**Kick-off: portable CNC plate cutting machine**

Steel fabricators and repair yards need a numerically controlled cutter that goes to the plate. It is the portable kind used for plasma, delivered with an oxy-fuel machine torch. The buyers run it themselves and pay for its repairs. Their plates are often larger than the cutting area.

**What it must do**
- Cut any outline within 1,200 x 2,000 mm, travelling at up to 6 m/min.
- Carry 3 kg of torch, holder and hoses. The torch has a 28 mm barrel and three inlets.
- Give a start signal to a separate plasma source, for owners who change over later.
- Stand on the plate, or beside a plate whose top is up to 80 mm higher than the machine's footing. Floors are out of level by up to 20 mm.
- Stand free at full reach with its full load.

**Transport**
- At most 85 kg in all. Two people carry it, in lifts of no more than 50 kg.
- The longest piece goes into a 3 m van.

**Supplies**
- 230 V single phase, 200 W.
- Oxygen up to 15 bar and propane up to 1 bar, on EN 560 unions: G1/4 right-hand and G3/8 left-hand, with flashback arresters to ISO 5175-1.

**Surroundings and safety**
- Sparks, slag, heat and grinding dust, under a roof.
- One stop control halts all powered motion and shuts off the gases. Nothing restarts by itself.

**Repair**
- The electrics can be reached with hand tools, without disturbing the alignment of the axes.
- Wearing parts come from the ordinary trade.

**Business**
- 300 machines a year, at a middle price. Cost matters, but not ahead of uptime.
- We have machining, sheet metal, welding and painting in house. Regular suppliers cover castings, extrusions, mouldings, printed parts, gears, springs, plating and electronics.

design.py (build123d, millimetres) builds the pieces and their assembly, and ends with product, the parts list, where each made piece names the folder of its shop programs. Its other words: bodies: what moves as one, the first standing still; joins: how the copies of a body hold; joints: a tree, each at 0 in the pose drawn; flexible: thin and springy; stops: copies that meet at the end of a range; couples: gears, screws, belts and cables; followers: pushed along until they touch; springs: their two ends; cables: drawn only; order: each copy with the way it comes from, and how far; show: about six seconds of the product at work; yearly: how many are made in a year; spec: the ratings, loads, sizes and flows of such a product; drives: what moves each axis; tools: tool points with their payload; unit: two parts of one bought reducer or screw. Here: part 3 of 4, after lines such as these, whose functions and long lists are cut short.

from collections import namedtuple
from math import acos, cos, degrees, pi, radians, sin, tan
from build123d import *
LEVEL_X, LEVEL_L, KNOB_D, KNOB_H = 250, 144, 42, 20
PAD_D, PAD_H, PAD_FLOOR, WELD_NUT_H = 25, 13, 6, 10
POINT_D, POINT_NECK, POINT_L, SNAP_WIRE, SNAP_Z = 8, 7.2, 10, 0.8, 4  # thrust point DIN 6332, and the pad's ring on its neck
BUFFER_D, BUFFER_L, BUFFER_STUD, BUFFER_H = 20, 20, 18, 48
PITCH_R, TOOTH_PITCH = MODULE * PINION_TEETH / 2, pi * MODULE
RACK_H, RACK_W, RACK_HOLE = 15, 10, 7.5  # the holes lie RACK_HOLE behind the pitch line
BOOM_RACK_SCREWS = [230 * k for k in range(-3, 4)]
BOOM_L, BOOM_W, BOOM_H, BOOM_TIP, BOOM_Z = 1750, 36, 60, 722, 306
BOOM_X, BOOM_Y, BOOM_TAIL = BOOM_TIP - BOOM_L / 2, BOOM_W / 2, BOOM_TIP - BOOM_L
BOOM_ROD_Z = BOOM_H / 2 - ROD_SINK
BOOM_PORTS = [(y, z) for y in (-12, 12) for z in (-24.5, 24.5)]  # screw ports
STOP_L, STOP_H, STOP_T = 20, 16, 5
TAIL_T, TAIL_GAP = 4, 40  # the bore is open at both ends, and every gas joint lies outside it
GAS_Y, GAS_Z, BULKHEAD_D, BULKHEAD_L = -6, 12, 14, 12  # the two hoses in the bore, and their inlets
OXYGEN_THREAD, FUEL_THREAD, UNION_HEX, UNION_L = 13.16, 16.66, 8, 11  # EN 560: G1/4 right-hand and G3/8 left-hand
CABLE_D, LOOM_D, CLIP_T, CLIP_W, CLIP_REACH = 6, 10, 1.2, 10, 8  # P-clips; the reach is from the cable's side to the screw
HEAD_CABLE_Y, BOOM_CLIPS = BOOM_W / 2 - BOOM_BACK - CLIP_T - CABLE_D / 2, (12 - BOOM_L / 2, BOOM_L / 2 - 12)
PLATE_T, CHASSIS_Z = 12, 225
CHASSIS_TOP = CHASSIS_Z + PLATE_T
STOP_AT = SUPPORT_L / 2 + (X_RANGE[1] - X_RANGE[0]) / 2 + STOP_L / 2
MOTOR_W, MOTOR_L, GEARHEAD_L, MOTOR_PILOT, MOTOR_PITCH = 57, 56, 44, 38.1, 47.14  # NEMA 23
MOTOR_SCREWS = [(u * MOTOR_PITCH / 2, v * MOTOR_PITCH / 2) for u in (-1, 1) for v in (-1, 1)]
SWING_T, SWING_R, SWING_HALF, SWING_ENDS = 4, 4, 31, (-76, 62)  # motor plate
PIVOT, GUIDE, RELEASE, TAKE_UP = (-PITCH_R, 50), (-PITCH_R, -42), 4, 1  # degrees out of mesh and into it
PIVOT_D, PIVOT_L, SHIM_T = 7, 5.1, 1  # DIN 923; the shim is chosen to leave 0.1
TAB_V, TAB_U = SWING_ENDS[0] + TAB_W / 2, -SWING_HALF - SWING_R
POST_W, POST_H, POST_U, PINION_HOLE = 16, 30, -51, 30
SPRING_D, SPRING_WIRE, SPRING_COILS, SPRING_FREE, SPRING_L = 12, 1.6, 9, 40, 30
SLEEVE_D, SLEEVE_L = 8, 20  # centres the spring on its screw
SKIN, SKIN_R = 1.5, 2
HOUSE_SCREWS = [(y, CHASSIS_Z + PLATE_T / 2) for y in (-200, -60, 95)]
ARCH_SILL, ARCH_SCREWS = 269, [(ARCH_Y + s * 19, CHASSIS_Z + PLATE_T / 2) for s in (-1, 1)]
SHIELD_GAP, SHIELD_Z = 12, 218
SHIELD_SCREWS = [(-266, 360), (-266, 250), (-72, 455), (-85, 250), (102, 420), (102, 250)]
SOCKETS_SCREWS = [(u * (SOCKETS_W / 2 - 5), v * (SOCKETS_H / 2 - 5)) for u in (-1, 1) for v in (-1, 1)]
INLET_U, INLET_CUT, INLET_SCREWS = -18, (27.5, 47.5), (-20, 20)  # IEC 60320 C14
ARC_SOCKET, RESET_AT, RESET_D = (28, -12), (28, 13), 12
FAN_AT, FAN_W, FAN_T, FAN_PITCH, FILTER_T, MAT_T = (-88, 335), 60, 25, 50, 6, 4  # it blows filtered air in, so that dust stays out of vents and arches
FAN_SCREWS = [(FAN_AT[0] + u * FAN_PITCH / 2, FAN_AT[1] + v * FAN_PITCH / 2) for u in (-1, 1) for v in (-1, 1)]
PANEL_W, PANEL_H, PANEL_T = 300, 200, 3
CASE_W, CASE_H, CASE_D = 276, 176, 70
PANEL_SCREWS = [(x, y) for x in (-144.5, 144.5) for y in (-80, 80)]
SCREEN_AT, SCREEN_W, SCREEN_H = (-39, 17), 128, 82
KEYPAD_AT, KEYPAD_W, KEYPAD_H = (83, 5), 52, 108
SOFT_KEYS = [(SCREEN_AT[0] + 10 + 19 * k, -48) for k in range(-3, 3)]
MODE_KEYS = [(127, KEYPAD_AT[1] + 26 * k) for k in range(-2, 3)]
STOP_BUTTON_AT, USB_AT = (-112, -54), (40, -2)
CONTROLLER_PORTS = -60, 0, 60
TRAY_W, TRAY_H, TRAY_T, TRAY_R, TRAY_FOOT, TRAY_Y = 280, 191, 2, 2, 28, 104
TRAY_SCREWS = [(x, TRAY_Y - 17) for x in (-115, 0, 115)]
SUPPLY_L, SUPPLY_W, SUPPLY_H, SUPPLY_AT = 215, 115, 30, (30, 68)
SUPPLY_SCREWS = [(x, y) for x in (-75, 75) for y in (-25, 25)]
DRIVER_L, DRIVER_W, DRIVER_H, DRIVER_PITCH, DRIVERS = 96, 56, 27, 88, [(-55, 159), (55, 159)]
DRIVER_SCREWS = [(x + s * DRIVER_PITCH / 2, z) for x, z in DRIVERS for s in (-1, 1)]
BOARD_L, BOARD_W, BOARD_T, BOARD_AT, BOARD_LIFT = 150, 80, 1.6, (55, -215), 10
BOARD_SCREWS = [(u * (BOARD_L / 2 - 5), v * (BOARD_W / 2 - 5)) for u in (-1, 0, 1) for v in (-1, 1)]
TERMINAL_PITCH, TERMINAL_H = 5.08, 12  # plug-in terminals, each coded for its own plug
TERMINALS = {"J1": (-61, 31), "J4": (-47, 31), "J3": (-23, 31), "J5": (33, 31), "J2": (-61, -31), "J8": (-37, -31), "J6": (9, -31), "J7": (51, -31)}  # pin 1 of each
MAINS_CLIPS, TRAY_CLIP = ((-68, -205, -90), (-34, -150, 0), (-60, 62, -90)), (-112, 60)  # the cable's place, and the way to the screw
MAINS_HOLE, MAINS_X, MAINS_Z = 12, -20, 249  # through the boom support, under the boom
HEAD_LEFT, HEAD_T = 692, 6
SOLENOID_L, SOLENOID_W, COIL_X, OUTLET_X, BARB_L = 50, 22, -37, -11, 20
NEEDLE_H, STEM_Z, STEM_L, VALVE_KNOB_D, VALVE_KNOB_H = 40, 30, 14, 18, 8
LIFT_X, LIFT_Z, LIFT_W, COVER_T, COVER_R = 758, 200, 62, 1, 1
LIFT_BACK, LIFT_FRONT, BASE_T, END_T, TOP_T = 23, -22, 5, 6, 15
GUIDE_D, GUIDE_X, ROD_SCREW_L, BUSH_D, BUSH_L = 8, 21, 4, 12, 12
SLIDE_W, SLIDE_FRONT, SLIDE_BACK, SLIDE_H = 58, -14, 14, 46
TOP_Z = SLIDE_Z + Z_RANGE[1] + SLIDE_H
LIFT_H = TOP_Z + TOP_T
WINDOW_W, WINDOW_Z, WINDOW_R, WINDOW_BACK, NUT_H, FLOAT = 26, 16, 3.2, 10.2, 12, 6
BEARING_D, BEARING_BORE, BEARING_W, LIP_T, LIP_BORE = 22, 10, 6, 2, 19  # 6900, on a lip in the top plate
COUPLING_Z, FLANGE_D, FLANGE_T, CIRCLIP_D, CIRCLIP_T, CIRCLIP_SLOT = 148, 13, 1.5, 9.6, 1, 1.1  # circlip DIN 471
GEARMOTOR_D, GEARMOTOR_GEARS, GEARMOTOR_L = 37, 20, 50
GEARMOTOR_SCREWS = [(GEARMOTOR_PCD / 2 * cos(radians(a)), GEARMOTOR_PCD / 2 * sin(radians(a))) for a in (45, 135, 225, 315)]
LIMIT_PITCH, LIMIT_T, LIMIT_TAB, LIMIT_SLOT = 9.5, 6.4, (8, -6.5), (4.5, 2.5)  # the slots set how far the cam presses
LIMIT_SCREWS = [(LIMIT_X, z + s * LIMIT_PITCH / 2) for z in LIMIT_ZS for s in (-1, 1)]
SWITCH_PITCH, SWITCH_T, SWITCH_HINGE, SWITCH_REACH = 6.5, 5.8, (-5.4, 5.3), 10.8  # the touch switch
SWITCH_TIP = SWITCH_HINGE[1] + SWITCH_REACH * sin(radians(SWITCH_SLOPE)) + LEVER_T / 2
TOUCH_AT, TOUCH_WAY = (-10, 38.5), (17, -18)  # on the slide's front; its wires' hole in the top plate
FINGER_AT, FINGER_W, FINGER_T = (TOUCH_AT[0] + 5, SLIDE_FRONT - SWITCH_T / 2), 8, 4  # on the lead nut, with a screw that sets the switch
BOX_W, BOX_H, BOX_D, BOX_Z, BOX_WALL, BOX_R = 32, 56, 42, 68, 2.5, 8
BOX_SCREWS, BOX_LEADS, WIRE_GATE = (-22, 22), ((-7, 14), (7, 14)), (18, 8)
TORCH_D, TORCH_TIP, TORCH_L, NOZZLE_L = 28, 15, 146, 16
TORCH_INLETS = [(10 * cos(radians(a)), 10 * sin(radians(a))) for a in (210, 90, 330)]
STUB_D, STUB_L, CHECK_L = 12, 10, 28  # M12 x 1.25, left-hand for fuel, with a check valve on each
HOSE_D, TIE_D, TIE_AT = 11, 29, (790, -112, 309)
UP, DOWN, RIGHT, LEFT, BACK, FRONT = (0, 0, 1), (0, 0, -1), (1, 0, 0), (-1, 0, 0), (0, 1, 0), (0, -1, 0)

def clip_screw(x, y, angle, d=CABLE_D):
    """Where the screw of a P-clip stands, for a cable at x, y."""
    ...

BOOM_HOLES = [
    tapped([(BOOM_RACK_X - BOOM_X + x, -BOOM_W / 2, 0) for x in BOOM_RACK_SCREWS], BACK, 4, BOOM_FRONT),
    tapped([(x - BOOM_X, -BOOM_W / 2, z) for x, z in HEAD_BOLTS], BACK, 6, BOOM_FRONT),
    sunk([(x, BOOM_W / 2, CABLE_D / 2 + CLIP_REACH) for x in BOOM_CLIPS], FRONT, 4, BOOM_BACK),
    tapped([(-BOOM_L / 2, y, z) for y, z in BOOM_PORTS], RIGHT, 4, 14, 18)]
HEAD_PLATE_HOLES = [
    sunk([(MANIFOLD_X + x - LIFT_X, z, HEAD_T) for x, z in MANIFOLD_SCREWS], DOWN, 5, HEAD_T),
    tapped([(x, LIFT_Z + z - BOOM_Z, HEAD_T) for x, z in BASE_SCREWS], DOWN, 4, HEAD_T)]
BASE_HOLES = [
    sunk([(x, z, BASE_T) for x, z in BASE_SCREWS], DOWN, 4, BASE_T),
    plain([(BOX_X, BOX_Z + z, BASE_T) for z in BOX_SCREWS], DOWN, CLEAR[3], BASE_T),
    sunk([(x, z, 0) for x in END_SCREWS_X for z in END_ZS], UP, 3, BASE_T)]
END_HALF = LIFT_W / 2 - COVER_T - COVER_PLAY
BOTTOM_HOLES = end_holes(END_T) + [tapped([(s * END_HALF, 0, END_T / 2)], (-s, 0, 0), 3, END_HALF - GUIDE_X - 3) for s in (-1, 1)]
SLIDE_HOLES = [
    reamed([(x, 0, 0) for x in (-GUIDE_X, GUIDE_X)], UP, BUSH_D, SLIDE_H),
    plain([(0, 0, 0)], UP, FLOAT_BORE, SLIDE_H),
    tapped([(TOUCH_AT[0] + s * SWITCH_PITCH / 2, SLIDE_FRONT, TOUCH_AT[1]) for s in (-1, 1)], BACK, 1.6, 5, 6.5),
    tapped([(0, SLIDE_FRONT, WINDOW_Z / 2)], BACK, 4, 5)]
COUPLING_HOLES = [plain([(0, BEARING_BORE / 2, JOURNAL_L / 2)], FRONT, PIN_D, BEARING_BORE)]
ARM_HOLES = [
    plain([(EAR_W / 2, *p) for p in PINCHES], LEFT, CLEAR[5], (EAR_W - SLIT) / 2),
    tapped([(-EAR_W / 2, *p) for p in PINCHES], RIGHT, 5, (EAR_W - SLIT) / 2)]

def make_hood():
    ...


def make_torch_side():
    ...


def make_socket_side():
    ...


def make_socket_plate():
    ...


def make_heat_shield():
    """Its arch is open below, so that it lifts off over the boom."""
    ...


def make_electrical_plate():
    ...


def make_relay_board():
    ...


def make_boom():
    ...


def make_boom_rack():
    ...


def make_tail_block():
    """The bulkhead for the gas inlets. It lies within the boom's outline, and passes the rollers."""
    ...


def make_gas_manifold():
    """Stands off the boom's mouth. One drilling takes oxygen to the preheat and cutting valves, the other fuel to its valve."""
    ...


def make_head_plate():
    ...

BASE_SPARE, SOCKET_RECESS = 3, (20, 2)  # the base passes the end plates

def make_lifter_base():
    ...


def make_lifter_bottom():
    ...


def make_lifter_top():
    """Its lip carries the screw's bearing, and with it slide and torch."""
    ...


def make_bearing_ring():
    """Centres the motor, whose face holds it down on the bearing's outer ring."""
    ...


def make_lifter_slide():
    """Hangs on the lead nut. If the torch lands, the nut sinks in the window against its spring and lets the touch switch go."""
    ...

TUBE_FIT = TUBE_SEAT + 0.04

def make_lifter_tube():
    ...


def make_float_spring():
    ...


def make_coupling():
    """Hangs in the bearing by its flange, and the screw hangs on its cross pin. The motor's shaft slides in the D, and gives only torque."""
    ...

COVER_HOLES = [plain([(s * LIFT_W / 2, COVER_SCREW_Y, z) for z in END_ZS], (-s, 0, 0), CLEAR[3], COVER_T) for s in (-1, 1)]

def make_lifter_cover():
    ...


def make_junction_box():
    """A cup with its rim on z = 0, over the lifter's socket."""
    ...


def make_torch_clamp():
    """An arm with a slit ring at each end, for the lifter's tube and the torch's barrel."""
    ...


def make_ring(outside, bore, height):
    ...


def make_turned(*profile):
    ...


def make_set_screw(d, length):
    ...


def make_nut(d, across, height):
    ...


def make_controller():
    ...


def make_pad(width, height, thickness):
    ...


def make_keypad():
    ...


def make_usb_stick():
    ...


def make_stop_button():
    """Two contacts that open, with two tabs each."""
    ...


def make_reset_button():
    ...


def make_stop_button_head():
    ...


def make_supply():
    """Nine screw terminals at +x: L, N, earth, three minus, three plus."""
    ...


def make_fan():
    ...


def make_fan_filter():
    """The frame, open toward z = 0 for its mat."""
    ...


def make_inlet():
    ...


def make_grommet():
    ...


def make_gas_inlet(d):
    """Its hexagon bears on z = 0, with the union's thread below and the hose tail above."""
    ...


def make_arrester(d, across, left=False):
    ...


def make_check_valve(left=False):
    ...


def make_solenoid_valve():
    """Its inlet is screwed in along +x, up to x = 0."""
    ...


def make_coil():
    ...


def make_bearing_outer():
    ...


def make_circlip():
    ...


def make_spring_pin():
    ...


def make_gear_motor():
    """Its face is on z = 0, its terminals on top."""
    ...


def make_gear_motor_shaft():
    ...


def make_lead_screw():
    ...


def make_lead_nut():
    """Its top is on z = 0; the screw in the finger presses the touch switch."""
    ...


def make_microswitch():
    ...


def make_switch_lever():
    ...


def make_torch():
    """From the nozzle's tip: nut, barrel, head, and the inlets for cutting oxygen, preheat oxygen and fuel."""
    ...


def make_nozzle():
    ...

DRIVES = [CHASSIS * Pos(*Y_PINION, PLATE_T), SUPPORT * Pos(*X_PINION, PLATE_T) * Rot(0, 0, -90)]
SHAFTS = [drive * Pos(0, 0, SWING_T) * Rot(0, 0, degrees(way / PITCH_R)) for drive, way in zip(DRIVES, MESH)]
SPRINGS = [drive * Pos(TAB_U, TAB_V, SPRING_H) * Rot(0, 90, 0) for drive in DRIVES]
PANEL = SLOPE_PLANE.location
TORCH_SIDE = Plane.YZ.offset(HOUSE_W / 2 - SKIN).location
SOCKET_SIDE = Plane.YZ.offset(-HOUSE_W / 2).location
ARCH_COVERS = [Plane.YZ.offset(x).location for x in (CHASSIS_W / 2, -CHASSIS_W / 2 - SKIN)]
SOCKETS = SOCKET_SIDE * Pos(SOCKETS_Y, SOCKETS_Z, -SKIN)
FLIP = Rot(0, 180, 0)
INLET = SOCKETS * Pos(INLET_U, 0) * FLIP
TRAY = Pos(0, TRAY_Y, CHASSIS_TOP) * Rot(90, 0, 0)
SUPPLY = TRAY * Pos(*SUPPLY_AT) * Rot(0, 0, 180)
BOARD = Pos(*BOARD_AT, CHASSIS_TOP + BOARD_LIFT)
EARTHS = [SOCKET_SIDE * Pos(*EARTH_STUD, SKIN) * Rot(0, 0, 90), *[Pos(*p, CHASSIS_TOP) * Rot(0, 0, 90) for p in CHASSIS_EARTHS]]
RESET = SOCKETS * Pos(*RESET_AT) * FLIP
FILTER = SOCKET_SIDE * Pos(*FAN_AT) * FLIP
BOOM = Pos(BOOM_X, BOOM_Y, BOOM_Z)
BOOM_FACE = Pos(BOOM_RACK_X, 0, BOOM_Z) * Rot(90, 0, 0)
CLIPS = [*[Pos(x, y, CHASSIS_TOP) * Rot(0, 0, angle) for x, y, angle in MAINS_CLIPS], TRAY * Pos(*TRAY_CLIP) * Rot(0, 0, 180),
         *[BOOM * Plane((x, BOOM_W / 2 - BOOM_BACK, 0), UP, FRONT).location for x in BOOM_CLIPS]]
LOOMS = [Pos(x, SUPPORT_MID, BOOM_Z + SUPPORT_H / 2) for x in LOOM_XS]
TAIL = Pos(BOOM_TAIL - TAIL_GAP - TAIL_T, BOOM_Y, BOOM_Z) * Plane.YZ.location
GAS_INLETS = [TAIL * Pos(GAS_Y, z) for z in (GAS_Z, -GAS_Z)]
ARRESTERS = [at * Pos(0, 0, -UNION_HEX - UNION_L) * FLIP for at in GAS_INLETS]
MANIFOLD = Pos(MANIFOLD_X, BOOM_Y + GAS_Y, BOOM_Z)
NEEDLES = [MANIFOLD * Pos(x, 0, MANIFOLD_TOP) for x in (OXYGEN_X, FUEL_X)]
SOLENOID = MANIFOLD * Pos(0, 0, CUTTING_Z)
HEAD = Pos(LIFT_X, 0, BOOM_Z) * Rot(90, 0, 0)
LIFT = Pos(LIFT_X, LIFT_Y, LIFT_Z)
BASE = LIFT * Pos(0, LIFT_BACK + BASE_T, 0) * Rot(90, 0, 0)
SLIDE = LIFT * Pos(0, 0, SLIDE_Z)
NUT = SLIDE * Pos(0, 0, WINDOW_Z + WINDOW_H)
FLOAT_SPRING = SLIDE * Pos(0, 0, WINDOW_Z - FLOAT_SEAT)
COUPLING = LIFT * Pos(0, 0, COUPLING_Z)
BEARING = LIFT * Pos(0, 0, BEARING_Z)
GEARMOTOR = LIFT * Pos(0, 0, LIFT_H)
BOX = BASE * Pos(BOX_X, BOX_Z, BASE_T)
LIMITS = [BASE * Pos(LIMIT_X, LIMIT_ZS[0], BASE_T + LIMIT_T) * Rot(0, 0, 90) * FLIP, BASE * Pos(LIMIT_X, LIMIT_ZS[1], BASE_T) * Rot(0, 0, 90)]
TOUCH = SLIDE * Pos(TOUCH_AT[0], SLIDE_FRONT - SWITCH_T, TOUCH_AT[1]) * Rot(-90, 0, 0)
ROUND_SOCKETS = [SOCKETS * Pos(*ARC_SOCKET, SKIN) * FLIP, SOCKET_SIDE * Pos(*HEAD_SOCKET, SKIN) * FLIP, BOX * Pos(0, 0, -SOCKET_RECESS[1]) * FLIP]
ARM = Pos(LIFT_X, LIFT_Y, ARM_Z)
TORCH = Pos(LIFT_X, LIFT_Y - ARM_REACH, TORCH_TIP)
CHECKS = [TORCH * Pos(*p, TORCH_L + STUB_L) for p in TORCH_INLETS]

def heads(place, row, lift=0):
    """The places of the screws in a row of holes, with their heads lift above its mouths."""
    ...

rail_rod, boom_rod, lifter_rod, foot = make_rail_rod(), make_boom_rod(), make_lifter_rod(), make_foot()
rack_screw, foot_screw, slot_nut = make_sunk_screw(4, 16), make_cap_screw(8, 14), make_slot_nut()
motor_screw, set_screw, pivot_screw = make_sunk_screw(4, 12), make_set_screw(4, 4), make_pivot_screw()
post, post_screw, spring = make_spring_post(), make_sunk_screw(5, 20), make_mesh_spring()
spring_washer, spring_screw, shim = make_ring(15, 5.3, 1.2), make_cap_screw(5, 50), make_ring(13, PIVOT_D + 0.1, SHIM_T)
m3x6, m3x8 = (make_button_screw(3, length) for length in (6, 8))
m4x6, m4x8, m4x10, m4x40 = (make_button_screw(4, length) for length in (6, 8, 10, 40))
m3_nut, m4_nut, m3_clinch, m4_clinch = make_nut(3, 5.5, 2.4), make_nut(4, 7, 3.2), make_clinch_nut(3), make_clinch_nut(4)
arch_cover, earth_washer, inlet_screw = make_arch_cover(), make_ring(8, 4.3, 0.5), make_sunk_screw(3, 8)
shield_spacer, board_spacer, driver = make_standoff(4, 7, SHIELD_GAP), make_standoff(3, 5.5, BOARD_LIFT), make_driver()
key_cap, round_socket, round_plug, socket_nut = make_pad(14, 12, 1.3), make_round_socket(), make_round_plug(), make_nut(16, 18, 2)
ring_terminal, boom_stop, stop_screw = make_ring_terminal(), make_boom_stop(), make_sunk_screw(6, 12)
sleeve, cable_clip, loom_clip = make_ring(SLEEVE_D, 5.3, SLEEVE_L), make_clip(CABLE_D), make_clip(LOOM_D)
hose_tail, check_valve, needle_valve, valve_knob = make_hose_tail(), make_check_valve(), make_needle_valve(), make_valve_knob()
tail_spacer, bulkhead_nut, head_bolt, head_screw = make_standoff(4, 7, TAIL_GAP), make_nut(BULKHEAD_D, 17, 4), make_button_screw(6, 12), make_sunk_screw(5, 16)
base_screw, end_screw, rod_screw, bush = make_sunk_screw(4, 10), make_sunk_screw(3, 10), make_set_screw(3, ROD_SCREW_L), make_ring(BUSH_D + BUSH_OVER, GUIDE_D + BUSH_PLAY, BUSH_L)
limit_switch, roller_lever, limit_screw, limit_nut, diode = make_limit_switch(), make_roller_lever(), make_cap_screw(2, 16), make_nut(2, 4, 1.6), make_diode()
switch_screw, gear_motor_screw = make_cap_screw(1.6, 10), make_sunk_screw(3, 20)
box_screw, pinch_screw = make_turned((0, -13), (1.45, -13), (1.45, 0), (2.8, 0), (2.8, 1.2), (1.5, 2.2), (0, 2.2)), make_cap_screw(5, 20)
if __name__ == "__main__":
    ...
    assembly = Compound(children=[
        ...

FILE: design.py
        *[at * Pos(*p, PIVOT_L) * pivot_screw for at in DRIVES for p in (PIVOT, GUIDE)],  # Pivot screw
        *[at * Pos(*p, PIVOT_L - SHIM_T) * shim for at in DRIVES for p in (PIVOT, GUIDE)],  # Pivot shim
        *[at * Pos(POST_U, TAB_V) * post for at in DRIVES],  # Spring post
        *[at * Pos(POST_U, TAB_V, -PLATE_T) * FLIP * post_screw for at in DRIVES],  # Post screw
        *[at * spring for at in SPRINGS],  # Mesh spring
        *[at * Pos(0, 0, SPRING_L - SLEEVE_L) * sleeve for at in SPRINGS],  # Spring sleeve
        *[at * Pos(0, 0, SPRING_L) * spring_washer for at in SPRINGS],  # Spring washer
        *[at * Pos(0, 0, SPRING_L + 1.2) * spring_screw for at in SPRINGS],  # Spring screw
        Pos(0, TRAY_Y, CHASSIS_TOP) * make_electrical_plate(),  # Electrical plate-1
        *[Pos(x, y, CHASSIS_TOP + TRAY_T) * m4x10 for x, y in TRAY_SCREWS],  # Electrical plate screw
        SUPPLY * make_supply(),  # Power supply-1
        SUPPLY * Pos(SUPPLY_L / 2 - 9.5, -11.75, 25) * make_pad(15, 87, 1),  # Terminal cover-1
        *[SUPPLY * Pos(x, y, -TRAY_T) * FLIP * m4x6 for x, y in SUPPLY_SCREWS],  # Supply screw
        *[TRAY * Pos(*p) * driver for p in DRIVERS],  # Stepper driver
        *[TRAY * Pos(*p, -TRAY_T) * FLIP * m4_clinch for p in DRIVER_SCREWS],  # Driver nut
        *[TRAY * Pos(*p, 3) * m4x8 for p in DRIVER_SCREWS],  # Driver screw
        *[BOARD * Pos(*p, -BOARD_LIFT) * board_spacer for p in BOARD_SCREWS],  # Board spacer
        BOARD * make_relay_board(),  # Relay board-1
        *[BOARD * Pos(*p, BOARD_T) * m3x6 for p in BOARD_SCREWS],  # Board screw
        EARTHS[0] * Pos(0, 0, -SKIN) * make_turned((0, 0), (2, 0), (2, 10), (0, 10)),  # Earth stud-1
        *[at * earth_washer for at in EARTHS],  # Earth washer
        *[at * Pos(0, 0, 0.5) * ring_terminal for at in EARTHS],  # Earth terminal
        EARTHS[0] * Pos(0, 0, 1.3) * m4_nut,  # Earth nut-1
        *[at * Pos(0, 0, 1.3) * m4x10 for at in EARTHS[1:]],  # Earth screw
        *[at * cable_clip for at in CLIPS],  # Cable clip
        *[at * loom_clip for at in LOOMS],  # Loom clip
        *[at * Pos(*clip_screw(0, 0, 0), 2 * CLIP_T) * m4x10 for at in CLIPS[:4]],  # Clip screw
        *[at * Pos(*clip_screw(0, 0, 0, LOOM_D), 2 * CLIP_T) * m4x10 for at in LOOMS],  # Clip screw
        *[at * motor_screw for at in heads(BOOM, BOOM_HOLES[2])],  # Boom clip screw
        CLIPS[3] * Pos(*clip_screw(0, 0, 0), -TRAY_T) * FLIP * m4_nut,  # Clip nut-1
        *[at * Pos(*clip_screw(0, 0, 0), 2 * CLIP_T) * m4_nut for at in CLIPS[4:]],  # Boom clip nut
        Location() * make_hood(),  # Hood-1
        TORCH_SIDE * make_torch_side(),  # Torch side-1
        SOCKET_SIDE * make_socket_side(),  # Socket side-1
        *[TORCH_SIDE * Pos(*p, SKIN) * m4x10 for p in HOUSE_SCREWS],  # Housing screw
        *[SOCKET_SIDE * Pos(*p) * FLIP * m4x10 for p in HOUSE_SCREWS],  # Housing screw
        *[at * arch_cover for at in ARCH_COVERS],  # Arch cover
        *[ARCH_COVERS[0] * Pos(*p, SKIN) * m4x10 for p in ARCH_SCREWS],  # Arch screw
        *[ARCH_COVERS[1] * Pos(*p) * FLIP * m4x10 for p in ARCH_SCREWS],  # Arch screw
        *[TORCH_SIDE * Pos(*p) * FLIP * m4_clinch for p in SHIELD_SCREWS],  # Shield nut
        *[TORCH_SIDE * Pos(*p, SKIN) * shield_spacer for p in SHIELD_SCREWS],  # Shield spacer
        TORCH_SIDE * Pos(0, 0, SKIN + SHIELD_GAP) * make_heat_shield(),  # Heat shield-1
        *[TORCH_SIDE * Pos(*p, 2 * SKIN + SHIELD_GAP) * m4x8 for p in SHIELD_SCREWS],  # Shield screw
        SOCKETS * make_socket_plate(),  # Socket plate-1
        *[SOCKETS * Pos(*p, 2 * SKIN) * m3_clinch for p in SOCKETS_SCREWS],  # Socket plate nut
        *[SOCKETS * Pos(*p) * FLIP * m3x6 for p in SOCKETS_SCREWS],  # Socket plate screw
        INLET * make_inlet(),  # Mains inlet-1
        *[INLET * Pos(u, 0, 3) * inlet_screw for u in INLET_SCREWS],  # Inlet screw
        *[INLET * Pos(u, 0, -SKIN) * FLIP * m3_nut for u in INLET_SCREWS],  # Inlet nut
        ROUND_SOCKETS[0] * round_socket,  # Arc socket-1
        RESET * make_reset_button(),  # Reset button-1
        RESET * make_turned((0, -2), (4, -2), (4, 1.5), (0, 1.5)),  # Reset button cap-1
        RESET * Pos(0, 0, -SKIN) * FLIP * make_nut(RESET_D, 14, 2),  # Reset button nut-1
        *[at * round_socket for at in ROUND_SOCKETS[1:]],  # Round socket
        *[at * Pos(0, 0, wall) * socket_nut for at, wall in zip(ROUND_SOCKETS, (SKIN, SKIN, BASE_T - SOCKET_RECESS[1]))],  # Socket nut
        *[at * round_plug for at in ROUND_SOCKETS[1:]],  # Round plug
        SOCKET_SIDE * Pos(*FAN_AT, SKIN) * make_fan(),  # Fan-1
        FILTER * make_fan_filter(),  # Fan filter-1
        FILTER * make_turned((0, 0), (FAN_W / 2 - 1.5, 0), (FAN_W / 2 - 1.5, MAT_T), (0, MAT_T)),  # Filter mat-1
        *[SOCKET_SIDE * Pos(*p, -FILTER_T) * FLIP * m4x40 for p in FAN_SCREWS],  # Fan screw
        *[SOCKET_SIDE * Pos(*p, SKIN + FAN_T) * m4_nut for p in FAN_SCREWS],  # Fan nut
        PANEL * make_controller(),  # Controller-1
        PANEL * Pos(*SCREEN_AT, PANEL_T - 2) * make_pad(SCREEN_W, SCREEN_H, 1.5),  # Controller screen-1
        PANEL * Pos(*KEYPAD_AT, PANEL_T) * make_keypad(),  # Controller keypad-1
        *[PANEL * Pos(*p, PANEL_T) * key_cap for p in SOFT_KEYS],  # Controller soft key
        *[PANEL * Pos(*p, PANEL_T) * key_cap for p in MODE_KEYS],  # Controller mode key
        *[PANEL * Pos(*p, -SKIN) * FLIP * m3_clinch for p in PANEL_SCREWS],  # Controller nut
        *[PANEL * Pos(*p, PANEL_T) * m3x8 for p in PANEL_SCREWS],  # Controller screw
        PANEL * Pos(*USB_AT, PANEL_T) * make_usb_stick(),  # USB stick-1
        PANEL * Pos(*STOP_BUTTON_AT, PANEL_T) * make_stop_button(),  # Stop button-1
        PANEL * Pos(*STOP_BUTTON_AT, PANEL_T) * make_stop_button_head(),  # Stop button head-1
        PANEL * Pos(*STOP_BUTTON_AT) * FLIP * socket_nut,  # Stop button nut-1
        BOOM * make_boom(),  # Boom-1
        *[BOOM * Pos(0, 0, z) * Rot(0, 90, 0) * boom_rod for z in (-BOOM_ROD_Z, BOOM_ROD_Z)],  # Boom rod
        BOOM_FACE * Pos(0, -RACK_HOLE) * Rot(0, 0, 180) * make_boom_rack(),  # Boom rack-1
        *[BOOM_FACE * Pos(x, 0, RACK_W) * rack_screw for x in BOOM_RACK_SCREWS],  # Boom rack screw
        *[BOOM_FACE * Pos(x, 0, RACK_W) * boom_stop for x in (-STOP_AT, STOP_AT)],  # Boom stop
        *[BOOM_FACE * Pos(x, 0, RACK_W + STOP_T) * stop_screw for x in (-STOP_AT, STOP_AT)],  # Boom stop screw
        *[TAIL * Pos(*p, TAIL_T + TAIL_GAP) * FLIP * tail_spacer for p in BOOM_PORTS],  # Tail spacer
        TAIL * make_tail_block(),  # Tail block-1
        *[TAIL * Pos(*p) * FLIP * m4x10 for p in BOOM_PORTS],  # Tail screw
        TAIL * Pos(HEAD_CABLE_Y, 0) * make_grommet(),  # Grommet-1
        GAS_INLETS[0] * make_gas_inlet(OXYGEN_THREAD),  # Oxygen inlet-1
        GAS_INLETS[1] * make_gas_inlet(FUEL_THREAD),  # Fuel inlet-1
        *[at * Pos(0, 0, TAIL_T) * bulkhead_nut for at in GAS_INLETS],  # Bulkhead nut
        ARRESTERS[0] * make_arrester(OXYGEN_THREAD, 17),  # Flashback arrester-1
        ARRESTERS[1] * make_arrester(FUEL_THREAD, 19, left=True),  # Fuel arrester-1
        *[MANIFOLD * Pos(0, 0, z) * Rot(0, -90, 0) * hose_tail for z in (-GAS_Z, GAS_Z)],  # Hose tail
        MANIFOLD * make_gas_manifold(),  # Gas manifold-1
        *[at * needle_valve for at in NEEDLES],  # Needle valve
        *[at * Pos(0, STEM_L, STEM_Z) * Rot(-90, 0, 0) * valve_knob for at in NEEDLES],  # Needle valve knob
        SOLENOID * make_solenoid_valve(),  # Solenoid valve-1
        SOLENOID * Pos(COIL_X, 0, SOLENOID_W / 2) * make_coil(),  # Solenoid coil-1
        SOLENOID * Pos(COIL_X, 0, SOLENOID_W / 2 + 26) * make_turned((5, 0), (9, 0), (9, 10), (6, 14), (0, 14), (0, 10), (5, 10)),  # Solenoid cap-1
        HEAD * make_head_plate(),  # Head plate-1
        *[at * head_bolt for at in heads(BOOM, BOOM_HOLES[1], HEAD_T)],  # Head bolt
        *[at * head_screw for at in heads(HEAD, HEAD_PLATE_HOLES[0])],  # Head plate screw
        BASE * make_lifter_base(),  # Lifter base-1
        *[at * base_screw for at in heads(BASE, BASE_HOLES[0])],  # Lifter screw
        LIFT * make_lifter_bottom(),  # Lifter bottom-1
        LIFT * Pos(0, 0, TOP_Z) * make_lifter_top(),  # Lifter top-1
        *[at * end_screw for at in heads(BASE, BASE_HOLES[2])],  # End plate screw
        *[LIFT * Pos(x, 0, LIFT_H / 2) * lifter_rod for x in (-GUIDE_X, GUIDE_X)],  # Lifter rod
        *[at * rod_screw for row in BOTTOM_HOLES[-2:] for at in heads(LIFT, row, GUIDE_X + GUIDE_D / 2 + ROD_SCREW_L - END_HALF)],  # Rod set screw
        GEARMOTOR * make_gear_motor(),  # Lifter motor-1
        GEARMOTOR * make_gear_motor_shaft(),  # Lifter motor shaft-1
        *[GEARMOTOR * Pos(*p, -TOP_T) * FLIP * gear_motor_screw for p in GEARMOTOR_SCREWS],  # Lifter motor screw
        BEARING * make_bearing_outer(),  # Screw bearing outer ring-1
        BEARING * make_ring(13.8, BEARING_BORE, BEARING_W),  # Screw bearing inner ring-1
        BEARING * Pos(0, 0, BEARING_W) * make_bearing_ring(),  # Bearing ring-1
        BEARING * Pos(0, 0, -CIRCLIP_T) * make_circlip(),  # Circlip-1
        COUPLING * make_coupling(),  # Coupling-1

        heads(COUPLING, COUPLING_HOLES[0])[0] * make_spring_pin(),  # Coupling pin-1
        COUPLING * make_lead_screw(),  # Lead screw-1
        SLIDE * make_lifter_slide(),  # Lifter slide-1
        NUT * make_lead_nut(),  # Lead nut-1
        FLOAT_SPRING * make_float_spring(),  # Float spring-1
        *[SLIDE * Pos(x, 0, z) * bush for z in (0, SLIDE_H - BUSH_L) for x in (-GUIDE_X, GUIDE_X)],  # Slide bush
        *[at * limit_switch for at in LIMITS],  # Limit switch
        *[at * roller_lever for at in LIMITS],  # Limit switch lever
        *[at * Pos(0, LIMIT_TAB[1], LIMIT_T / 2) * diode for at in LIMITS],  # Diode
        *[BASE * Pos(*p, BASE_T + LIMIT_T) * limit_screw for p in LIMIT_SCREWS],  # Limit switch screw
        *[BASE * Pos(*p) * FLIP * limit_nut for p in LIMIT_SCREWS],  # Limit switch nut
        TOUCH * make_microswitch(),  # Touch switch-1
        TOUCH * make_switch_lever(),  # Touch switch lever-1
        *[at * switch_screw for at in heads(SLIDE, SLIDE_HOLES[2], SWITCH_T)],  # Switch screw
        SLIDE * Pos(*FINGER_AT, TOUCH_AT[1] - SWITCH_TIP - 6) * FLIP * make_set_screw(3, 6),  # Touch set screw-1
        LIFT * make_lifter_cover(),  # Lifter cover-1
        *[at * m3x6 for row in COVER_HOLES for at in heads(LIFT, row)],  # Cover screw
        BOX * make_junction_box(),  # Junction box-1
        *[BOX * Pos(0, y, -BASE_T) * FLIP * box_screw for y in BOX_SCREWS],  # Box screw
        ARM * make_lifter_tube(),  # Lifter tube-1
        SLIDE * Pos(0, -TUBE_FIT / 2 - 4, WINDOW_Z / 2) * Rot(90, 0, 0) * set_screw,  # Tube set screw-1
        ARM * make_torch_clamp(),  # Torch clamp-1
        *[at * pinch_screw for at in heads(ARM, ARM_HOLES[0])],  # Pinch screw
        TORCH * make_torch(),  # Torch-1
        TORCH * make_nozzle(),  # Nozzle-1
        *[at * check_valve for at in CHECKS[:2]],  # Oxygen check valve
        CHECKS[2] * make_check_valve(left=True),  # Fuel check valve-1
    ])


# ======== Product
def copies(piece, *numbers):
    """The names of copies 1 to n, or first to last."""
    first, last = (1, *numbers) if len(numbers) == 1 else numbers
    return [f"{piece}-{k}" for k in range(first, last + 1)]


def made(name, material, finish, **more):
    return {name: {"folder": name.lower().replace(" ", "_"), "material": material, "finish": finish, **more}}


def unit(name, material, finish, grams, *threads):
    return {"bought": name, "material": material, "finish": finish, "grams": grams, **({"threads": list(threads)} if threads else {})}


def thread(male, d, pitch, start, end, x=0, y=0):
    return {"male": male, "d": d, "pitch": pitch, "from": [x, y, start], "to": [x, y, end]}


def point(place, *p):
    return [round(v, 2) for v in (place * Pos(*p)).position]


def way(place, *v):
    return [round(c, 4) + 0.0 for c in (place * Pos(*v)).position - place.position]


def put(names, side=None, travel=40, **more):
    return {"put": [names] if isinstance(names, str) else names, **({"from": list(side), "travel": travel} if side else {}), **more}


def lead(d, colour, body, *corners, ends=None):
    """A cable laid from corner to corner with round bends; ends pairs the index of each point held by another body with that body's name."""
    corners = [Vector(*c) for c in corners]
    legs = [b - a for a, b in zip(corners, corners[1:])]
    stops = [(corners[0], legs[0])]
    for k, (before, after) in enumerate(zip(legs, legs[1:])):
        room = min(before.length * (0.9 if k == 0 else 0.49), after.length * (0.9 if k == len(legs) - 2 else 0.49))
        back = min(4 * d * tan(radians(before.get_angle(after) / 2)), room)
        stops += [(corners[k + 1] - before.normalized() * back, before), (corners[k + 1] + after.normalized() * back, after)]
    stops.append((corners[-1], legs[-1]))
    through = [[body, [round(c, 2) for c in p], [round(c, 3) for c in v.normalized()]] for p, v in stops]
    for index, name in ends or ():
        through[index][0] = name
    return {"d": d, "finish": f"{colour} rubber", "through": through}


def supply_terminal(k):
    return point(SUPPLY, SUPPLY_L / 2 - 2, -49.75 + 9.5 * k, 13)


def from_board(name, pin, z):
    """Out of a plug-in terminal, and up to z."""
    x, y = TERMINALS[name]
    top = point(BOARD, x + TERMINAL_PITCH * pin, y, BOARD_T + TERMINAL_H)
    return top, (*top[:2], z)


def over_boom(k, seat):
    """Through a clip on the boom support, in one of the four seats that its leads share."""
    dx, dz = ((0, -2.4), (0, 2.6), (-3.6, 0.6), (3.6, 0.6))[seat]
    return [point(LOOMS[k], dx, y, CLIP_T + LOOM_D / 2 + dz) for y in (-24, 28)]


def to_supply(k, x, y):
    end = supply_terminal(k)
    return (x, y, end[2]), (end[0] - 10, *end[1:]), end


def to_driver(k, dx):
    end = point(TRAY, DRIVERS[k][0] + dx, DRIVERS[k][1], DRIVER_H + 6)
    return (end[0], 48, end[2]), end


def from_controller(port, dx, z):
    start, out = point(PANEL, CONTROLLER_PORTS[port] + dx, 50, -CASE_D - 10), way(PANEL, 0, 0, -1)
    return start, [c + o * (z - start[2]) / out[2] for c, o in zip(start, out)]


def torch_hose(colour, start, crown, flank, k):
    x, y = TORCH_INLETS[k]
    tied = [TIE_AT[0] + 0.72 * x, TIE_AT[1] + 0.72 * y, TIE_AT[2]]
    return {"d": HOSE_D, "finish": f"{colour} rubber", "through": [
        ["boom", [start[0], start[1], start[2] + 1], UP], ["boom", [start[0], start[1], start[2] + BARB_L], UP], ["boom", crown, [-0.1, -1, 0]], ["boom", flank, [0.15, -0.15, -1]],
        ["slide", tied, DOWN], ["slide", point(TORCH, x, y, TORCH_L + CHECK_L + BARB_L), DOWN], ["slide", point(TORCH, x, y, TORCH_L + CHECK_L + 1), DOWN]]}


TABS = [point(INLET, x, y, -30) for x, y in ((-7, -10), (7, -10), (0, -14))]
EARTH_ENDS = [point(at, 15, 0, 2.5) for at in EARTHS]
STOP_TABS = [[point(PANEL, STOP_BUTTON_AT[0] + u, STOP_BUTTON_AT[1] + v, PANEL_T - out) for out in (75, 34)] for u in (-3.5, 3.5) for v in (-3.5, 3.5)]
RESET_TABS = [[point(RESET, u, 0, -out) for out in (55, 23)] for u in (-2.5, 2.5)]
SOCKET_BACKS = [point(at, 0, 0, -12) for at in ROUND_SOCKETS]
PLUG_BACKS = [point(at, 0, 0, 38) for at in ROUND_SOCKETS[1:]]
MOTOR_LEADS = [point(DRIVES[0], MOTOR_W / 2, 0, SWING_T + 95), point(DRIVES[1], 0, MOTOR_W / 2, SWING_T + 95)]
BOX_HOLES = [point(BOX, x, BOX_H / 2, z) for x, z in BOX_LEADS]
BORE_Y, GATE_Z = BOOM_Y + HEAD_CABLE_Y, LIFT_Z + BOX_Z
CLIPPED = [[point(at, 0, y, CLIP_T + CABLE_D / 2) for y in (-16, 34)] for at in CLIPS]
SHEATH = CLIPPED[0][0], point(CLIPS[3], 0, -22, CLIP_T + CABLE_D / 2)  # where the mains cable is stripped
MAINS = lead(CABLE_D, "black", "carriage", SHEATH[0], (CLIPPED[1][0][0], *SHEATH[0][1:]), CLIPPED[1][1], (MAINS_X, -70, MAINS_Z), (MAINS_X, 20, MAINS_Z), (MAINS_X, *CLIPPED[2][0][1:]),
             (TRAY_CLIP[0], *CLIPPED[2][0][1:]), (*SHEATH[1][:2], CLIPPED[3][1][2]), SHEATH[1])


def mains_core(k, colour, *corners):
    """From its terminal into the mains cable's sheath, along it, and on to the power supply."""
    first = lead(2.5, colour, "carriage", *corners, SHEATH[0])
    last = lead(2.5, colour, "carriage", SHEATH[1], *to_supply(k, SHEATH[1][0] + 2.5 * k - 2.5, SHEATH[1][1]))
    return {**first, "through": first["through"][:-1] + MAINS["through"] + last["through"][1:]}


def limit_wires(k):
    """From the lifter's socket to one limit switch, and on from it to the motor."""
    far, near = (point(LIMITS[k], s * LIMIT_TAB[0], -9, LIMIT_T / 2) for s in (1, -1))
    tab, (x, y, _), dz = point(GEARMOTOR, 12, 8 * k - 4, GEARMOTOR_L + 3), BOX_HOLES[0], 4 * k - 2
    return [
        lead(1.2, "red", "boom", (800, -19.5, GATE_Z + dz), (795, -19.5, GATE_Z + dz), (790, -16, GATE_Z + dz), (near[0], -16, GATE_Z + dz), (*near[:2], near[2] - 3 * dz), near),
        lead(1.2, "black", "boom", far, (787, -12.5, far[2] - dz), (787, -12.5, GATE_Z + 2 * dz), (793.5, -12.5, GATE_Z + 2 * dz), (795, y + dz / 2, GATE_Z + 9),
             (x - 1, y + dz / 2, GATE_Z + 18), (x - 1, y + dz / 2, tab[2] - 30), (x - 8, tab[1], tab[2]), (tab[0] + 0.3, *tab[1:]))]


def touch_wire(k):
    """From the touch switch in a hanging loop before the slide, out by the top plate, and down into the junction box."""
    tab, hole, (x, y, _), s = point(TOUCH, 5.1 - 10.2 * k, -5, SWITCH_T / 2), point(LIFT, *TOUCH_WAY, LIFT_H), BOX_HOLES[0], 1.4 * k - 0.7
    front, top, low = hole[1] + s, tab[2] + 1.2, tab[2] - 22
    return lead(1.2, "white", "boom", tab, (tab[0] + 3, front, top), (762, front, top), (762, front, low), (hole[0] + 4, front, low), (hole[0] + 4, front, hole[2] - 50), (hole[0], front, hole[2] - 30),
                (hole[0], front, hole[2] + 12), (x + 1, y + s - 6, hole[2] + 12), (x + 1, y + s, GATE_Z + 45), (x + 1, y + s, GATE_Z + 12), (803 + k, -21, GATE_Z + 3), ends=[(n, "slide") for n in range(5)])


# Supply rails
#   230 V, 1.2 A: fused, switched inlet -> insulated push-on receptacles -> sheathed cable, clipped down -> L and N of the power supply, under its cover.
#     Earth goes from the inlet to the chassis; from there one wire goes to the supply, and one with slack to the housing's stud. Each has its own screw.
#   24 V, 8.8 A, of which 7.3 at the peak: power supply -> board J1. J4 passes it to the controller (0.6 A) and the fan (0.1 A).
#     The controller is set to hold the lifter still in fast travel, which takes 1.6 A off the peak.
#   24 V stop loop, fuse F3 0.2 A: J2 -> first contact of the stop button -> reset button (J8), or K5's own contact -> coils of K5 and K6.
#     Both drop at a stop or a power cut, and stay off until the stop button is free and reset is pressed.
#   24 V switched, 6.6 A at the peak: K6, 16 A, feeds both stepper drivers (J3, 2.3 A each), and through F1 and F2 the lifter, the valve and relays K1 to K4.
#     So a stop halts Y, X and Z, shuts the cutting oxygen and opens the arc contact. The preheat flame is shut by hand. All three fuses reset themselves.
# Loads and inputs
#   Controller's stop input: J5 -> K5's other contact -> second contact of the stop button -> ground. When it opens the controller ends the program
#     and drops its outputs; after a reset nothing moves until the start key is pressed.
#   Y and X steppers, 2.8 A a phase: a driver each, by a 4-core lead; step and direction come from the controller.
#   Lifter motor, 0.8 A, 1.6 A at the peak, fuse F1 1.85 A: relays K1 and K2 reverse and brake it; J6 -> head socket -> head cable -> a limit switch with its 3 A diode in each lead.
#   Cutting oxygen valve, 0.3 A, fuse F2 0.75 A: relay K3; J6 -> head cable -> junction box -> coil. Arc start: relay K4; J7 -> arc socket.
#   Touch switch, closed until the torch lands: head cable -> head socket -> controller input. Relay coils: controller outputs -> J5.
CABLES = [
    MAINS, *[mains_core(k, colour, TABS[k], (-118, *TABS[k][1:]), (-100, SHEATH[0][1] + 3 * k - 1.5, 246)) for k, colour in enumerate(("brown", "blue"))],
    mains_core(2, "green", EARTH_ENDS[3], (EARTH_ENDS[3][0], -230, 240), (-92, -222, 240), (-92, SHEATH[0][1], 240)),
    lead(2.5, "green", "carriage", TABS[2], (-124, *TABS[2][1:]), (EARTH_ENDS[1][0], -222, EARTH_ENDS[1][2] + 1), EARTH_ENDS[1]),
    lead(2.5, "green", "carriage", EARTH_ENDS[2], (EARTH_ENDS[2][0], -228, 241), (-98, -232, 275), (-104, -262, 335), (-150, -262, 345), (-158, -190, 350), (-160, EARTH_ENDS[0][1], 335),
         (*EARTH_ENDS[0][:2], 296), EARTH_ENDS[0]),
    *[lead(2.5, colour, "carriage", *from_board("J1", pin, 284), (-44 + 4 * pin, -150, 284), (-44 + 4 * pin, -68, 284), (-52 + 4 * pin, -68, 358), *over_boom(0, 2 + pin),
           (-98 + 4 * pin, 56, 372), *to_supply(k, -98 + 4 * pin, 70)) for pin, k, colour in ((0, 8, "red"), (1, 5, "black"))],
    *[lead(1.5, "red", "carriage", *from_board("J2", pin, 302 + 2 * pin), (-70, -212, 302 + 2 * pin), *STOP_TABS[pin]) for pin in range(4)],
    *[lead(1.5, "white", "carriage", *from_board("J8", pin, 294 + 2 * pin), (-60, -196, 294 + 2 * pin), *RESET_TABS[pin]) for pin in range(2)],
    *[lead(2, colour, "carriage", *from_board("J3", 2 * k + pin, 328), (x + 3 * pin, -80, 332), *over_boom(1 + k, 2 + pin), *to_driver(k, 28 + 4 * pin))
      for k, x in enumerate((-16, 60)) for pin, colour in enumerate(("red", "black"))],
    *[lead(2, colour, "carriage", *from_board("J4", 2 + pin, 322), (CONTROLLER_PORTS[2] + 10 + 4 * pin, -100, 326), *from_controller(2, 10 + 4 * pin, 350)[::-1]) for pin, colour in enumerate(("red", "black"))],
    *[lead(1.5, colour, "carriage", *from_board("J4", pin, 290), (-40, -148 - 3 * pin, 290), (-136, -150 - 3 * pin, 295), (-156 + 3 * pin, -100, 295), (-156 + 3 * pin, -100, FAN_AT[1] - FAN_W / 2))
      for pin, colour in enumerate(("red", "black"))],
    lead(5, "grey", "carriage", *from_board("J5", 2.5, 332), (30, -120, 340), *from_controller(1, 10, 348)[::-1]),
    *[lead(4, "grey", "carriage", *from_controller(port, dx, 352), *over_boom(1 + k, 1), *to_driver(k, -19)) for k, port, dx in ((0, 0, 10), (1, 2, -10))],
    lead(5, "black", "carriage", MOTOR_LEADS[0], (-30, *MOTOR_LEADS[0][1:]), (-28, -72, MOTOR_LEADS[0][2] + 8), *over_boom(1, 0), *to_driver(0, 12), ends=[(0, "Y plate")]),
    lead(5, "black", "carriage", MOTOR_LEADS[1], (84, *MOTOR_LEADS[1][1:]), (84, -76, MOTOR_LEADS[1][2]), (76, -70, 352), *over_boom(2, 0), *to_driver(1, 12), ends=[(0, "X plate")]),
    lead(5, "grey", "carriage", *from_board("J6", 1.5, 314), (-46, -160, 314), (-50, -130, 350), (-86, -74, 352), *over_boom(0, 0), (-124, 52, 372), (-124, *SOCKET_BACKS[1][1:]), SOCKET_BACKS[1]),
    lead(3, "grey", "carriage", *from_controller(0, -12, 358), *over_boom(0, 1), (-134, 52, 384), (-134, SOCKET_BACKS[1][1] + 3, SOCKET_BACKS[1][2] + 3),
         (SOCKET_BACKS[1][0], SOCKET_BACKS[1][1] + 3, SOCKET_BACKS[1][2] + 3)),
    lead(4, "grey", "carriage", *from_board("J7", 0.5, 278), (-50, -200, 278), (-100, *SOCKET_BACKS[0][1:]), SOCKET_BACKS[0]),
    {"d": CABLE_D, "finish": "black rubber", "through": [  # the head cable's loop
        ["carriage", PLUG_BACKS[0], LEFT], ["carriage", [-290, 150, 220], [-0.3, 0.7, -0.7]], ["carriage", [-520, 560, 25], [-1, 0.3, 0]], ["boom", [BOOM_TAIL - 190, 190, 200], [0, -0.7, 0.7]],
        ["boom", [BOOM_TAIL - 130, BORE_Y + 14, BOOM_Z], [1, -0.4, 0]], ["boom", [BOOM_TAIL - 60, BORE_Y, BOOM_Z], RIGHT],
        *lead(CABLE_D, "black", "boom", (BOOM_TAIL, BORE_Y, BOOM_Z), (816, BORE_Y, BOOM_Z), (812, 70, BOOM_Z + 6), (PLUG_BACKS[1][0] - 8, 58, GATE_Z), PLUG_BACKS[1])["through"]]},
    *limit_wires(0), *limit_wires(1), touch_wire(0), touch_wire(1),
    {"d": 3, "finish": "black rubber", "through": [["boom", at, heading] for at, heading in (  # from the coil, in a loop behind the needle valves, to the junction box
        (point(SOLENOID, COIL_X, 14, 18), BACK), ([730, 38, 374], RIGHT), ([798, 27, 386], [1, -0.15, 0]), ([822, 20, 366], [0, -0.2, -1]), ([810, 6, 338], [-0.4, -0.8, -0.5]),
        ([*BOX_HOLES[1][:2], 304], DOWN), ([*BOX_HOLES[1][:2], GATE_Z + 14], DOWN), ([SOCKET_BACKS[2][0] + 3, SOCKET_BACKS[2][1] - 1, GATE_Z + 2], [-0.3, 0.3, -1]))]},
    # Both hoses slide in the bore. With the tail's spacers out they stand 55 out of the boom's tip, and are crimped there.
    *[lead(HOSE_D, colour, "boom", point(at, 0, 0, BULKHEAD_L + 1), point(MANIFOLD, -6, 0, z)) for colour, at, z in zip(("blue", "red"), GAS_INLETS, (GAS_Z, -GAS_Z))],
    torch_hose("#3f6fd8", point(SOLENOID, OUTLET_X, 0, SOLENOID_W / 2 + 8), [734, -50, 560], [753, -107, 460], 0),
    torch_hose("#3f6fd8", point(NEEDLES[0], 0, 0, NEEDLE_H), [745, -40, 562], [762, -97, 460], 1),
    torch_hose("#a8443c", point(NEEDLES[1], 0, 0, NEEDLE_H), [768, -46, 550], [774, -107, 460], 2),
    *[{"d": 2.5, "finish": "black plastic", "through": [  # two ties round the three hoses, each with its tail
        *[["slide", point(Pos(*TIE_AT) * Rot(0, 0, 90 * k), -TIE_D / 2, 0, 0.7 * k - drop), way(Rot(0, 0, 90 * k), *FRONT)] for k in range(5)],
        ["slide", point(Pos(*TIE_AT), *tail), heading]]} for drop, tail, heading in ((0, (-58, -34, -56), [-0.7, -0.2, -0.7]), (6, (-24, -26, -42), [-0.2, -0.2, -1]))],
]

STEPPER = "NEMA 23 stepper motor 57 x 56, 1.2 N m, 2.8 A, with planetary gearbox 5:1, shaft 8"
GEAR_MOTOR = "gear motor 37 mm, 24 V, 20 W, 6:1, 500 rpm, 0.19 N m"
LEAD_SET = "lead screw Tr12 x 3 with bronze nut, end and nut machined to order"
ROLLER = "sealed track roller bearing LFR5201-10, 12 x 35 x 16, for a 10 mm rod"
CONTROLLER = "CNC cutting controller 24 V 15 W, 300 x 200, with screen, keys and USB"
STOP_BUTTON = "emergency stop button 16 mm, 30 mm head, twist release, 2 NC 24 V 3 A"
RESET_BUTTON = "reset push button for a 12 mm hole, 1 NO, 24 V 2 A"
SWITCH, LIMIT_SWITCH = "subminiature microswitch with lever, 13 x 6, 3 A", "limit switch 20 x 10 with roller lever, 1 NC, 5 A, two solder tabs"
POWER_SUPPLY, FAN_FILTER = "enclosed power supply 24 V 200 W, 8.8 A, 215 x 115 x 30, with terminal cover", "fan filter 60 x 60 with washable mat"
NEEDLE, VALVE = "gas needle valve, inlet M10 x 1, 6 mm hose tail and crimp ferrule", "oxygen solenoid valve 2/2, 24 V 7 W, 15 bar, closed at rest, inlet M10 x 1"
MACHINE_TORCH, LEVELLER = "oxy-fuel machine torch, barrel 28, three inlets, with nozzle", "star knob 42 with spindle M12 x 144, thrust point DIN 6332"
SWIVEL_PAD = "swivel thrust pad DIN 6311 S 25, with snap ring"
ALU, PROFILE, ORANGE, BLACK = "aluminium 6061-T6", "aluminium 6063-T6", "#e8481c paint", "black anodised aluminium"
PORT, BULKHEAD, G_PITCH = thread(True, 10, 1, 0, -7), thread(True, BULKHEAD_D, 1, 0, BULKHEAD_L), 25.4 / 19
STANDARD = {
    "ISO10642 M3x8": ["Inlet screw"], "ISO10642 M3x10": ["End plate screw"], "ISO10642 M3x20": ["Lifter motor screw"], "ISO10642 M4x10": ["Lifter screw"],
    "ISO10642 M4x12": ["Stepper screw", "Boom clip screw"], "ISO10642 M4x16": ["Rail rack screw", "Boom rack screw"], "ISO10642 M6x12": ["Boom stop screw"],
    "ISO10642 M5x16": ["Head plate screw"], "ISO10642 M5x20": ["Post screw"], "ISO10642 M6x25": ["Support screw"],
    "ISO4762 M1.6x10": ["Switch screw"], "ISO4762 M2x16": ["Limit switch screw"], "ISO4762 M5x20": ["Pinch screw"],
    "ISO4762 M5x50": ["Spring screw"], "ISO4762 M6x40": ["Block screw"], "ISO4762 M8x14": ["Foot screw"], "ISO4762 M8x25": ["Lug screw"],
    "ISO7380 M3x6": ["Board screw", "Socket plate screw", "Cover screw"], "ISO7380 M3x8": ["Controller screw"], "ISO7380 M4x6": ["Supply screw"], "ISO7380 M4x8": ["Driver screw", "Shield screw"],
    "ISO7380 M4x10": ["Electrical plate screw", "Housing screw", "Arch screw", "Earth screw", "Clip screw", "Tail screw"], "ISO7380 M4x40": ["Fan screw"], "ISO7380 M6x12": ["Head bolt"],
    "ISO4026 M3x4": ["Rod set screw"], "ISO4026 M3x6": ["Touch set screw"], "ISO4026 M4x4": ["Pinion set screw", "Tube set screw"], "TAPPING 2.9x13": ["Box screw"],
    "ISO4032 M2": ["Limit switch nut"], "ISO4032 M3": ["Inlet nut"], "ISO4032 M4": ["Earth nut", "Fan nut", "Clip nut", "Boom clip nut"], "ISO4032 M10": ["Axle nut"], "ISO4035 M12": ["Lock nut"],
    "CLINCH M3": ["Socket plate nut", "Controller nut"], "CLINCH M4": ["Driver nut", "Shield nut"], "STUD M4x10": ["Earth stud"], "ISO2338 5x16": ["Dowel"],
    "BEARING 6900": ["Screw bearing inner ring", "Screw bearing outer ring"]}
SPACERS = ["Roller spacer-1", "Roller spacer-2", "Roller eccentric-1", "Roller eccentric-2", "Roller spacer-3", "Roller spacer-4", "Roller eccentric-3", "Roller eccentric-4"]
TRACKS = ["Rail rod-1", "Rail rod-1", "Rail rod-2", "Rail rod-2", "Boom rod-1", "Boom rod-1", "Boom rod-2", "Boom rod-2"]
CONTROLLER_PARTS = ["Controller-1", "Controller screen-1", "Controller keypad-1", *copies("Controller soft key", 6), *copies("Controller mode key", 5)]
NORMAL, UNDER = way(PANEL, 0, 0, 1), way(PANEL, 0, 0, -1)
MOTOR_RATIO = degrees(1 / PITCH_R)


def roller_steps(first, last, out):
    """out points from the plate toward the track."""
    back = [-c for c in out]
    return [
        put(SPACERS[first - 1:last], out), put(copies("Roller inner ring", first, last) + copies("Roller outer ring", first, last), out),
        put(copies("Roller axle", first, last), out, 80), put(copies("Axle washer", first, last), back), put(copies("Axle nut", first, last), back)]


def drive_steps(k):
    n, at = k + 1, DRIVES[k]
    top, under, side = way(at, 0, 0, 1), way(at, 0, 0, -1), way(at, 1, 0, 0)
    return [
        {"group": f"drive {n}", "steps": [
            put([f"Stepper-{n}", f"Stepper shaft-{n}"]), put(f"Motor plate-{n}", under), put(copies("Stepper screw", 4 * k + 1, 4 * n), under),
            put(f"Key-{n}", way(SHAFTS[k], 1, 0, 0), 10), put(f"Pinion-{n}", under), put(f"Pinion set screw-{n}", way(SHAFTS[k], 0, 1, 0), 10)]},
        put(f"@drive {n}", top, 40), put(copies("Pivot shim", 2 * k + 1, 2 * n), top), put(copies("Pivot screw", 2 * k + 1, 2 * n), top),
        {"group": f"spring {n}", "steps": [put(f"Mesh spring-{n}"), put(f"Spring sleeve-{n}", side)]}, put(f"@spring {n}", top), put(f"Spring washer-{n}", top), put(f"Spring screw-{n}", side, 50.2)]


product = {
    "name": "Portable CNC plate cutter 1200 x 2000",
    "yearly": 300,
    "pieces": {
        # The rail rack is too long for the baths, and is blackened cold. Racks and pinions are then washed free of oil, for a dry lubricant approved for oxygen
        **made("Rail", PROFILE, "aluminium", set=True), **made("Rail rod", "hardened shaft steel", "steel"), **made("Rail rack", "steel C45", "blackened steel"),
        **made("Foot", "mild steel S235", "#4a35a0 paint"), **made("Buffer block", "mild steel S235", "zinc steel"), **made("Chassis", ALU, "aluminium"), **made("Boom support", ALU, "aluminium"),
        **made("Stop lug", "free-cutting steel 11SMnPb30", "zinc steel"), **made("Roller spacer", "free-cutting steel 11SMnPb30", "zinc steel"),
        **made("Roller eccentric", "free-cutting steel 11SMnPb30", "zinc steel"), **made("Motor plate", "mild steel S235", "zinc steel"),
        **made("Pinion", "steel C45", "blackened steel"), **made("Spring post", "free-cutting steel 11SMnPb30", "zinc steel"), **made("Mesh spring", "spring steel", "steel"),
        **made("Electrical plate", "galvanised steel DX51D", "zinc steel"), **made("Relay board", "FR4", "green plastic"),
        **made("Hood", "steel DC01", ORANGE), **made("Torch side", "steel DC01", ORANGE), **made("Socket side", "steel DC01", ORANGE), **made("Arch cover", "steel DC01", ORANGE),
        **made("Heat shield", "stainless steel 304", "stainless steel"), **made("Socket plate", "stainless steel 304", "stainless steel"),
        **made("Boom", PROFILE, "aluminium", set=True), **made("Boom rod", "hardened shaft steel", "steel"), **made("Boom rack", "steel C45", "blackened steel"),
        **made("Boom stop", "mild steel S235", "blackened steel"), **made("Tail block", "mild steel S235", "blackened steel"), **made("Gas manifold", "brass C360", "black paint"),
        **made("Head plate", "mild steel S235", "blackened steel"), **made("Lifter base", ALU, BLACK), **made("Lifter bottom", ALU, BLACK),
        **made("Lifter top", ALU, BLACK), **made("Lifter rod", "hardened shaft steel", "steel"), **made("Lifter slide", ALU, BLACK),
        **made("Coupling", "free-cutting steel 11SMnPb30", "blackened steel"), **made("Lifter cover", "steel DC01", "black paint"),
        **made("Junction box", "PA12", "#30343a plastic"), **made("Lifter tube", "stainless steel 304", "stainless steel"), **made("Torch clamp", ALU, "aluminium"),
        **made("Bearing ring", "free-cutting steel 11SMnPb30", "blackened steel"), **made("Float spring", "spring steel", "steel"),
        **{name: {"bought": standard} for standard, names in STANDARD.items() for name in names},
        "Slot nut": unit("T-slot nut for profile, slot 8, M8", "mild steel", "zinc steel", 12.6, thread(False, 8, 1.25, -1.2, 6.4)),
        "Weld nut": unit("hexagon weld nut DIN 929 M12, plain", "mild steel", "#4a35a0 paint", 14, thread(False, 12, 1.75, 0, WELD_NUT_H)),
        "Levelling spindle": unit(LEVELLER, "steel", "zinc steel", 125, thread(True, 12, 1.75, POINT_L, LEVEL_L)),
        "Levelling knob": unit(LEVELLER, "PA6", "black plastic", 18),
        "Levelling pad": unit(SWIVEL_PAD, "steel", "blackened steel", 28), "Pad ring": {**unit(SWIVEL_PAD, "spring steel", "steel", 0.1), "flexible": True},
        "Buffer": unit("rubber buffer mount 20 x 20 M6, stud 18 mm", "rubber", "black rubber", 20, thread(True, 6, 1, 0, -BUFFER_STUD)),
        "Roller inner ring": unit(ROLLER, "bearing steel", "steel", 22), "Roller outer ring": unit(ROLLER, "bearing steel", "steel", 58),
        "Roller axle": unit("shoulder screw 12 x 50, M10, ISO 7379, 12.9", "alloy steel 12.9", "blackened steel", 67, thread(True, 10, 1.5, -50, -66)),
        "Axle washer": unit("heavy washer DIN 7349 M10, 10.5 x 25 x 4", "steel", "zinc steel", 12.7),
        "Stepper": unit(STEPPER, "steel", "black paint", 1400, *[thread(False, 4, 0.7, 0, 10, *p) for p in MOTOR_SCREWS]),
        "Stepper shaft": unit(STEPPER, "steel", "steel", 30), "Key": unit("parallel key DIN 6885 A 2 x 2 x 16", "steel C45", "steel", 0.5),
        "Pivot screw": unit("slotted shoulder screw DIN 923 M5 x 5", "steel", "zinc steel", 4.3, thread(True, 5, 0.8, -PIVOT_L, -PIVOT_L - 7)),
        "Pivot shim": unit("shim ring 7 x 13 x 1, steel, DIN 988", "steel", "steel", 0.7),
        "Spring washer": unit("large washer ISO 7093 M5", "steel", "zinc steel", 1.5), "Spring sleeve": unit("round spacer M5 x 20, bore 5.3, outside 8, nylon", "PA6", "white plastic", 0.6),
        "Power supply": unit(POWER_SUPPLY, "aluminium", "aluminium", 660, *[thread(False, 4, 0.7, 0, 5, *p) for p in SUPPLY_SCREWS]), "Terminal cover": unit(POWER_SUPPLY, "PC", "clear", 2),
        "Stepper driver": unit("stepper driver module 24 V, 4 A a phase, 96 x 56 x 33", "aluminium", "black paint", 210),
        "Board spacer": unit("hexagon standoff M3 x 10, male and female", "brass", "brass", 2, thread(True, 3, 0.5, 0, -6), thread(False, 3, 0.5, BOARD_LIFT, BOARD_LIFT - 8)),
        "Shield spacer": unit("hexagon standoff M4 x 12, male and female", "steel", "zinc steel", 4, thread(True, 4, 0.7, 0, -6), thread(False, 4, 0.7, SHIELD_GAP, SHIELD_GAP - 8)),
        "Tail spacer": unit("hexagon standoff M4 x 40, male and female", "steel", "zinc steel", 13, thread(True, 4, 0.7, 0, -6), thread(False, 4, 0.7, TAIL_GAP, TAIL_GAP - 8)),
        "Cable clip": {**unit("nylon P-clip 6 mm, 10 wide, M4, black", "PA6", "black plastic", 0.7), "flexible": True},
        "Loom clip": {**unit("nylon P-clip 10 mm, 10 wide, M4, black", "PA6", "black plastic", 0.9), "flexible": True},
        "Earth terminal": unit("ring terminal DIN 46234 4-1, M4, for 0.5 to 1 mm2 earth wire", "copper", "silver-plated", 1),
        "Earth washer": unit("serrated lock washer M4, DIN 6798 A, 4.3 x 8 x 0.5", "spring steel", "zinc steel", 0.2),
        "Mains inlet": unit("IEC appliance inlet C14 with two-pole switch and fuse T3.15 A, 250 V, screwed", "PA6", "black plastic", 30),
        "Round socket": unit("GX16 aviation connector, panel socket, 7 pins, 5 A", "zinc", "nickel", 12, thread(True, 16, 1, 0, 11.5)),
        "Arc socket": unit("GX16 aviation connector, panel socket, 2 pins, 7 A", "zinc", "nickel", 12, thread(True, 16, 1, 0, 11.5)),
        "Socket nut": unit("panel nut M16 x 1", "brass", "nickel", 1.4, thread(False, 16, 1, 0, 2)),
        "Round plug": unit("GX16 aviation connector, cable plug, 7 pins, 5 A", "zinc", "nickel", 18, thread(False, 16, 1, 6, 11.5)),
        "Fan": unit("axial fan 60 x 60 x 25, 24 V 2 W, 38 m3/h", "PBT", "black plastic", 55),
        "Fan filter": unit(FAN_FILTER, "ABS", "black plastic", 12), "Filter mat": unit(FAN_FILTER, "foam", "black rubber", 0.4),
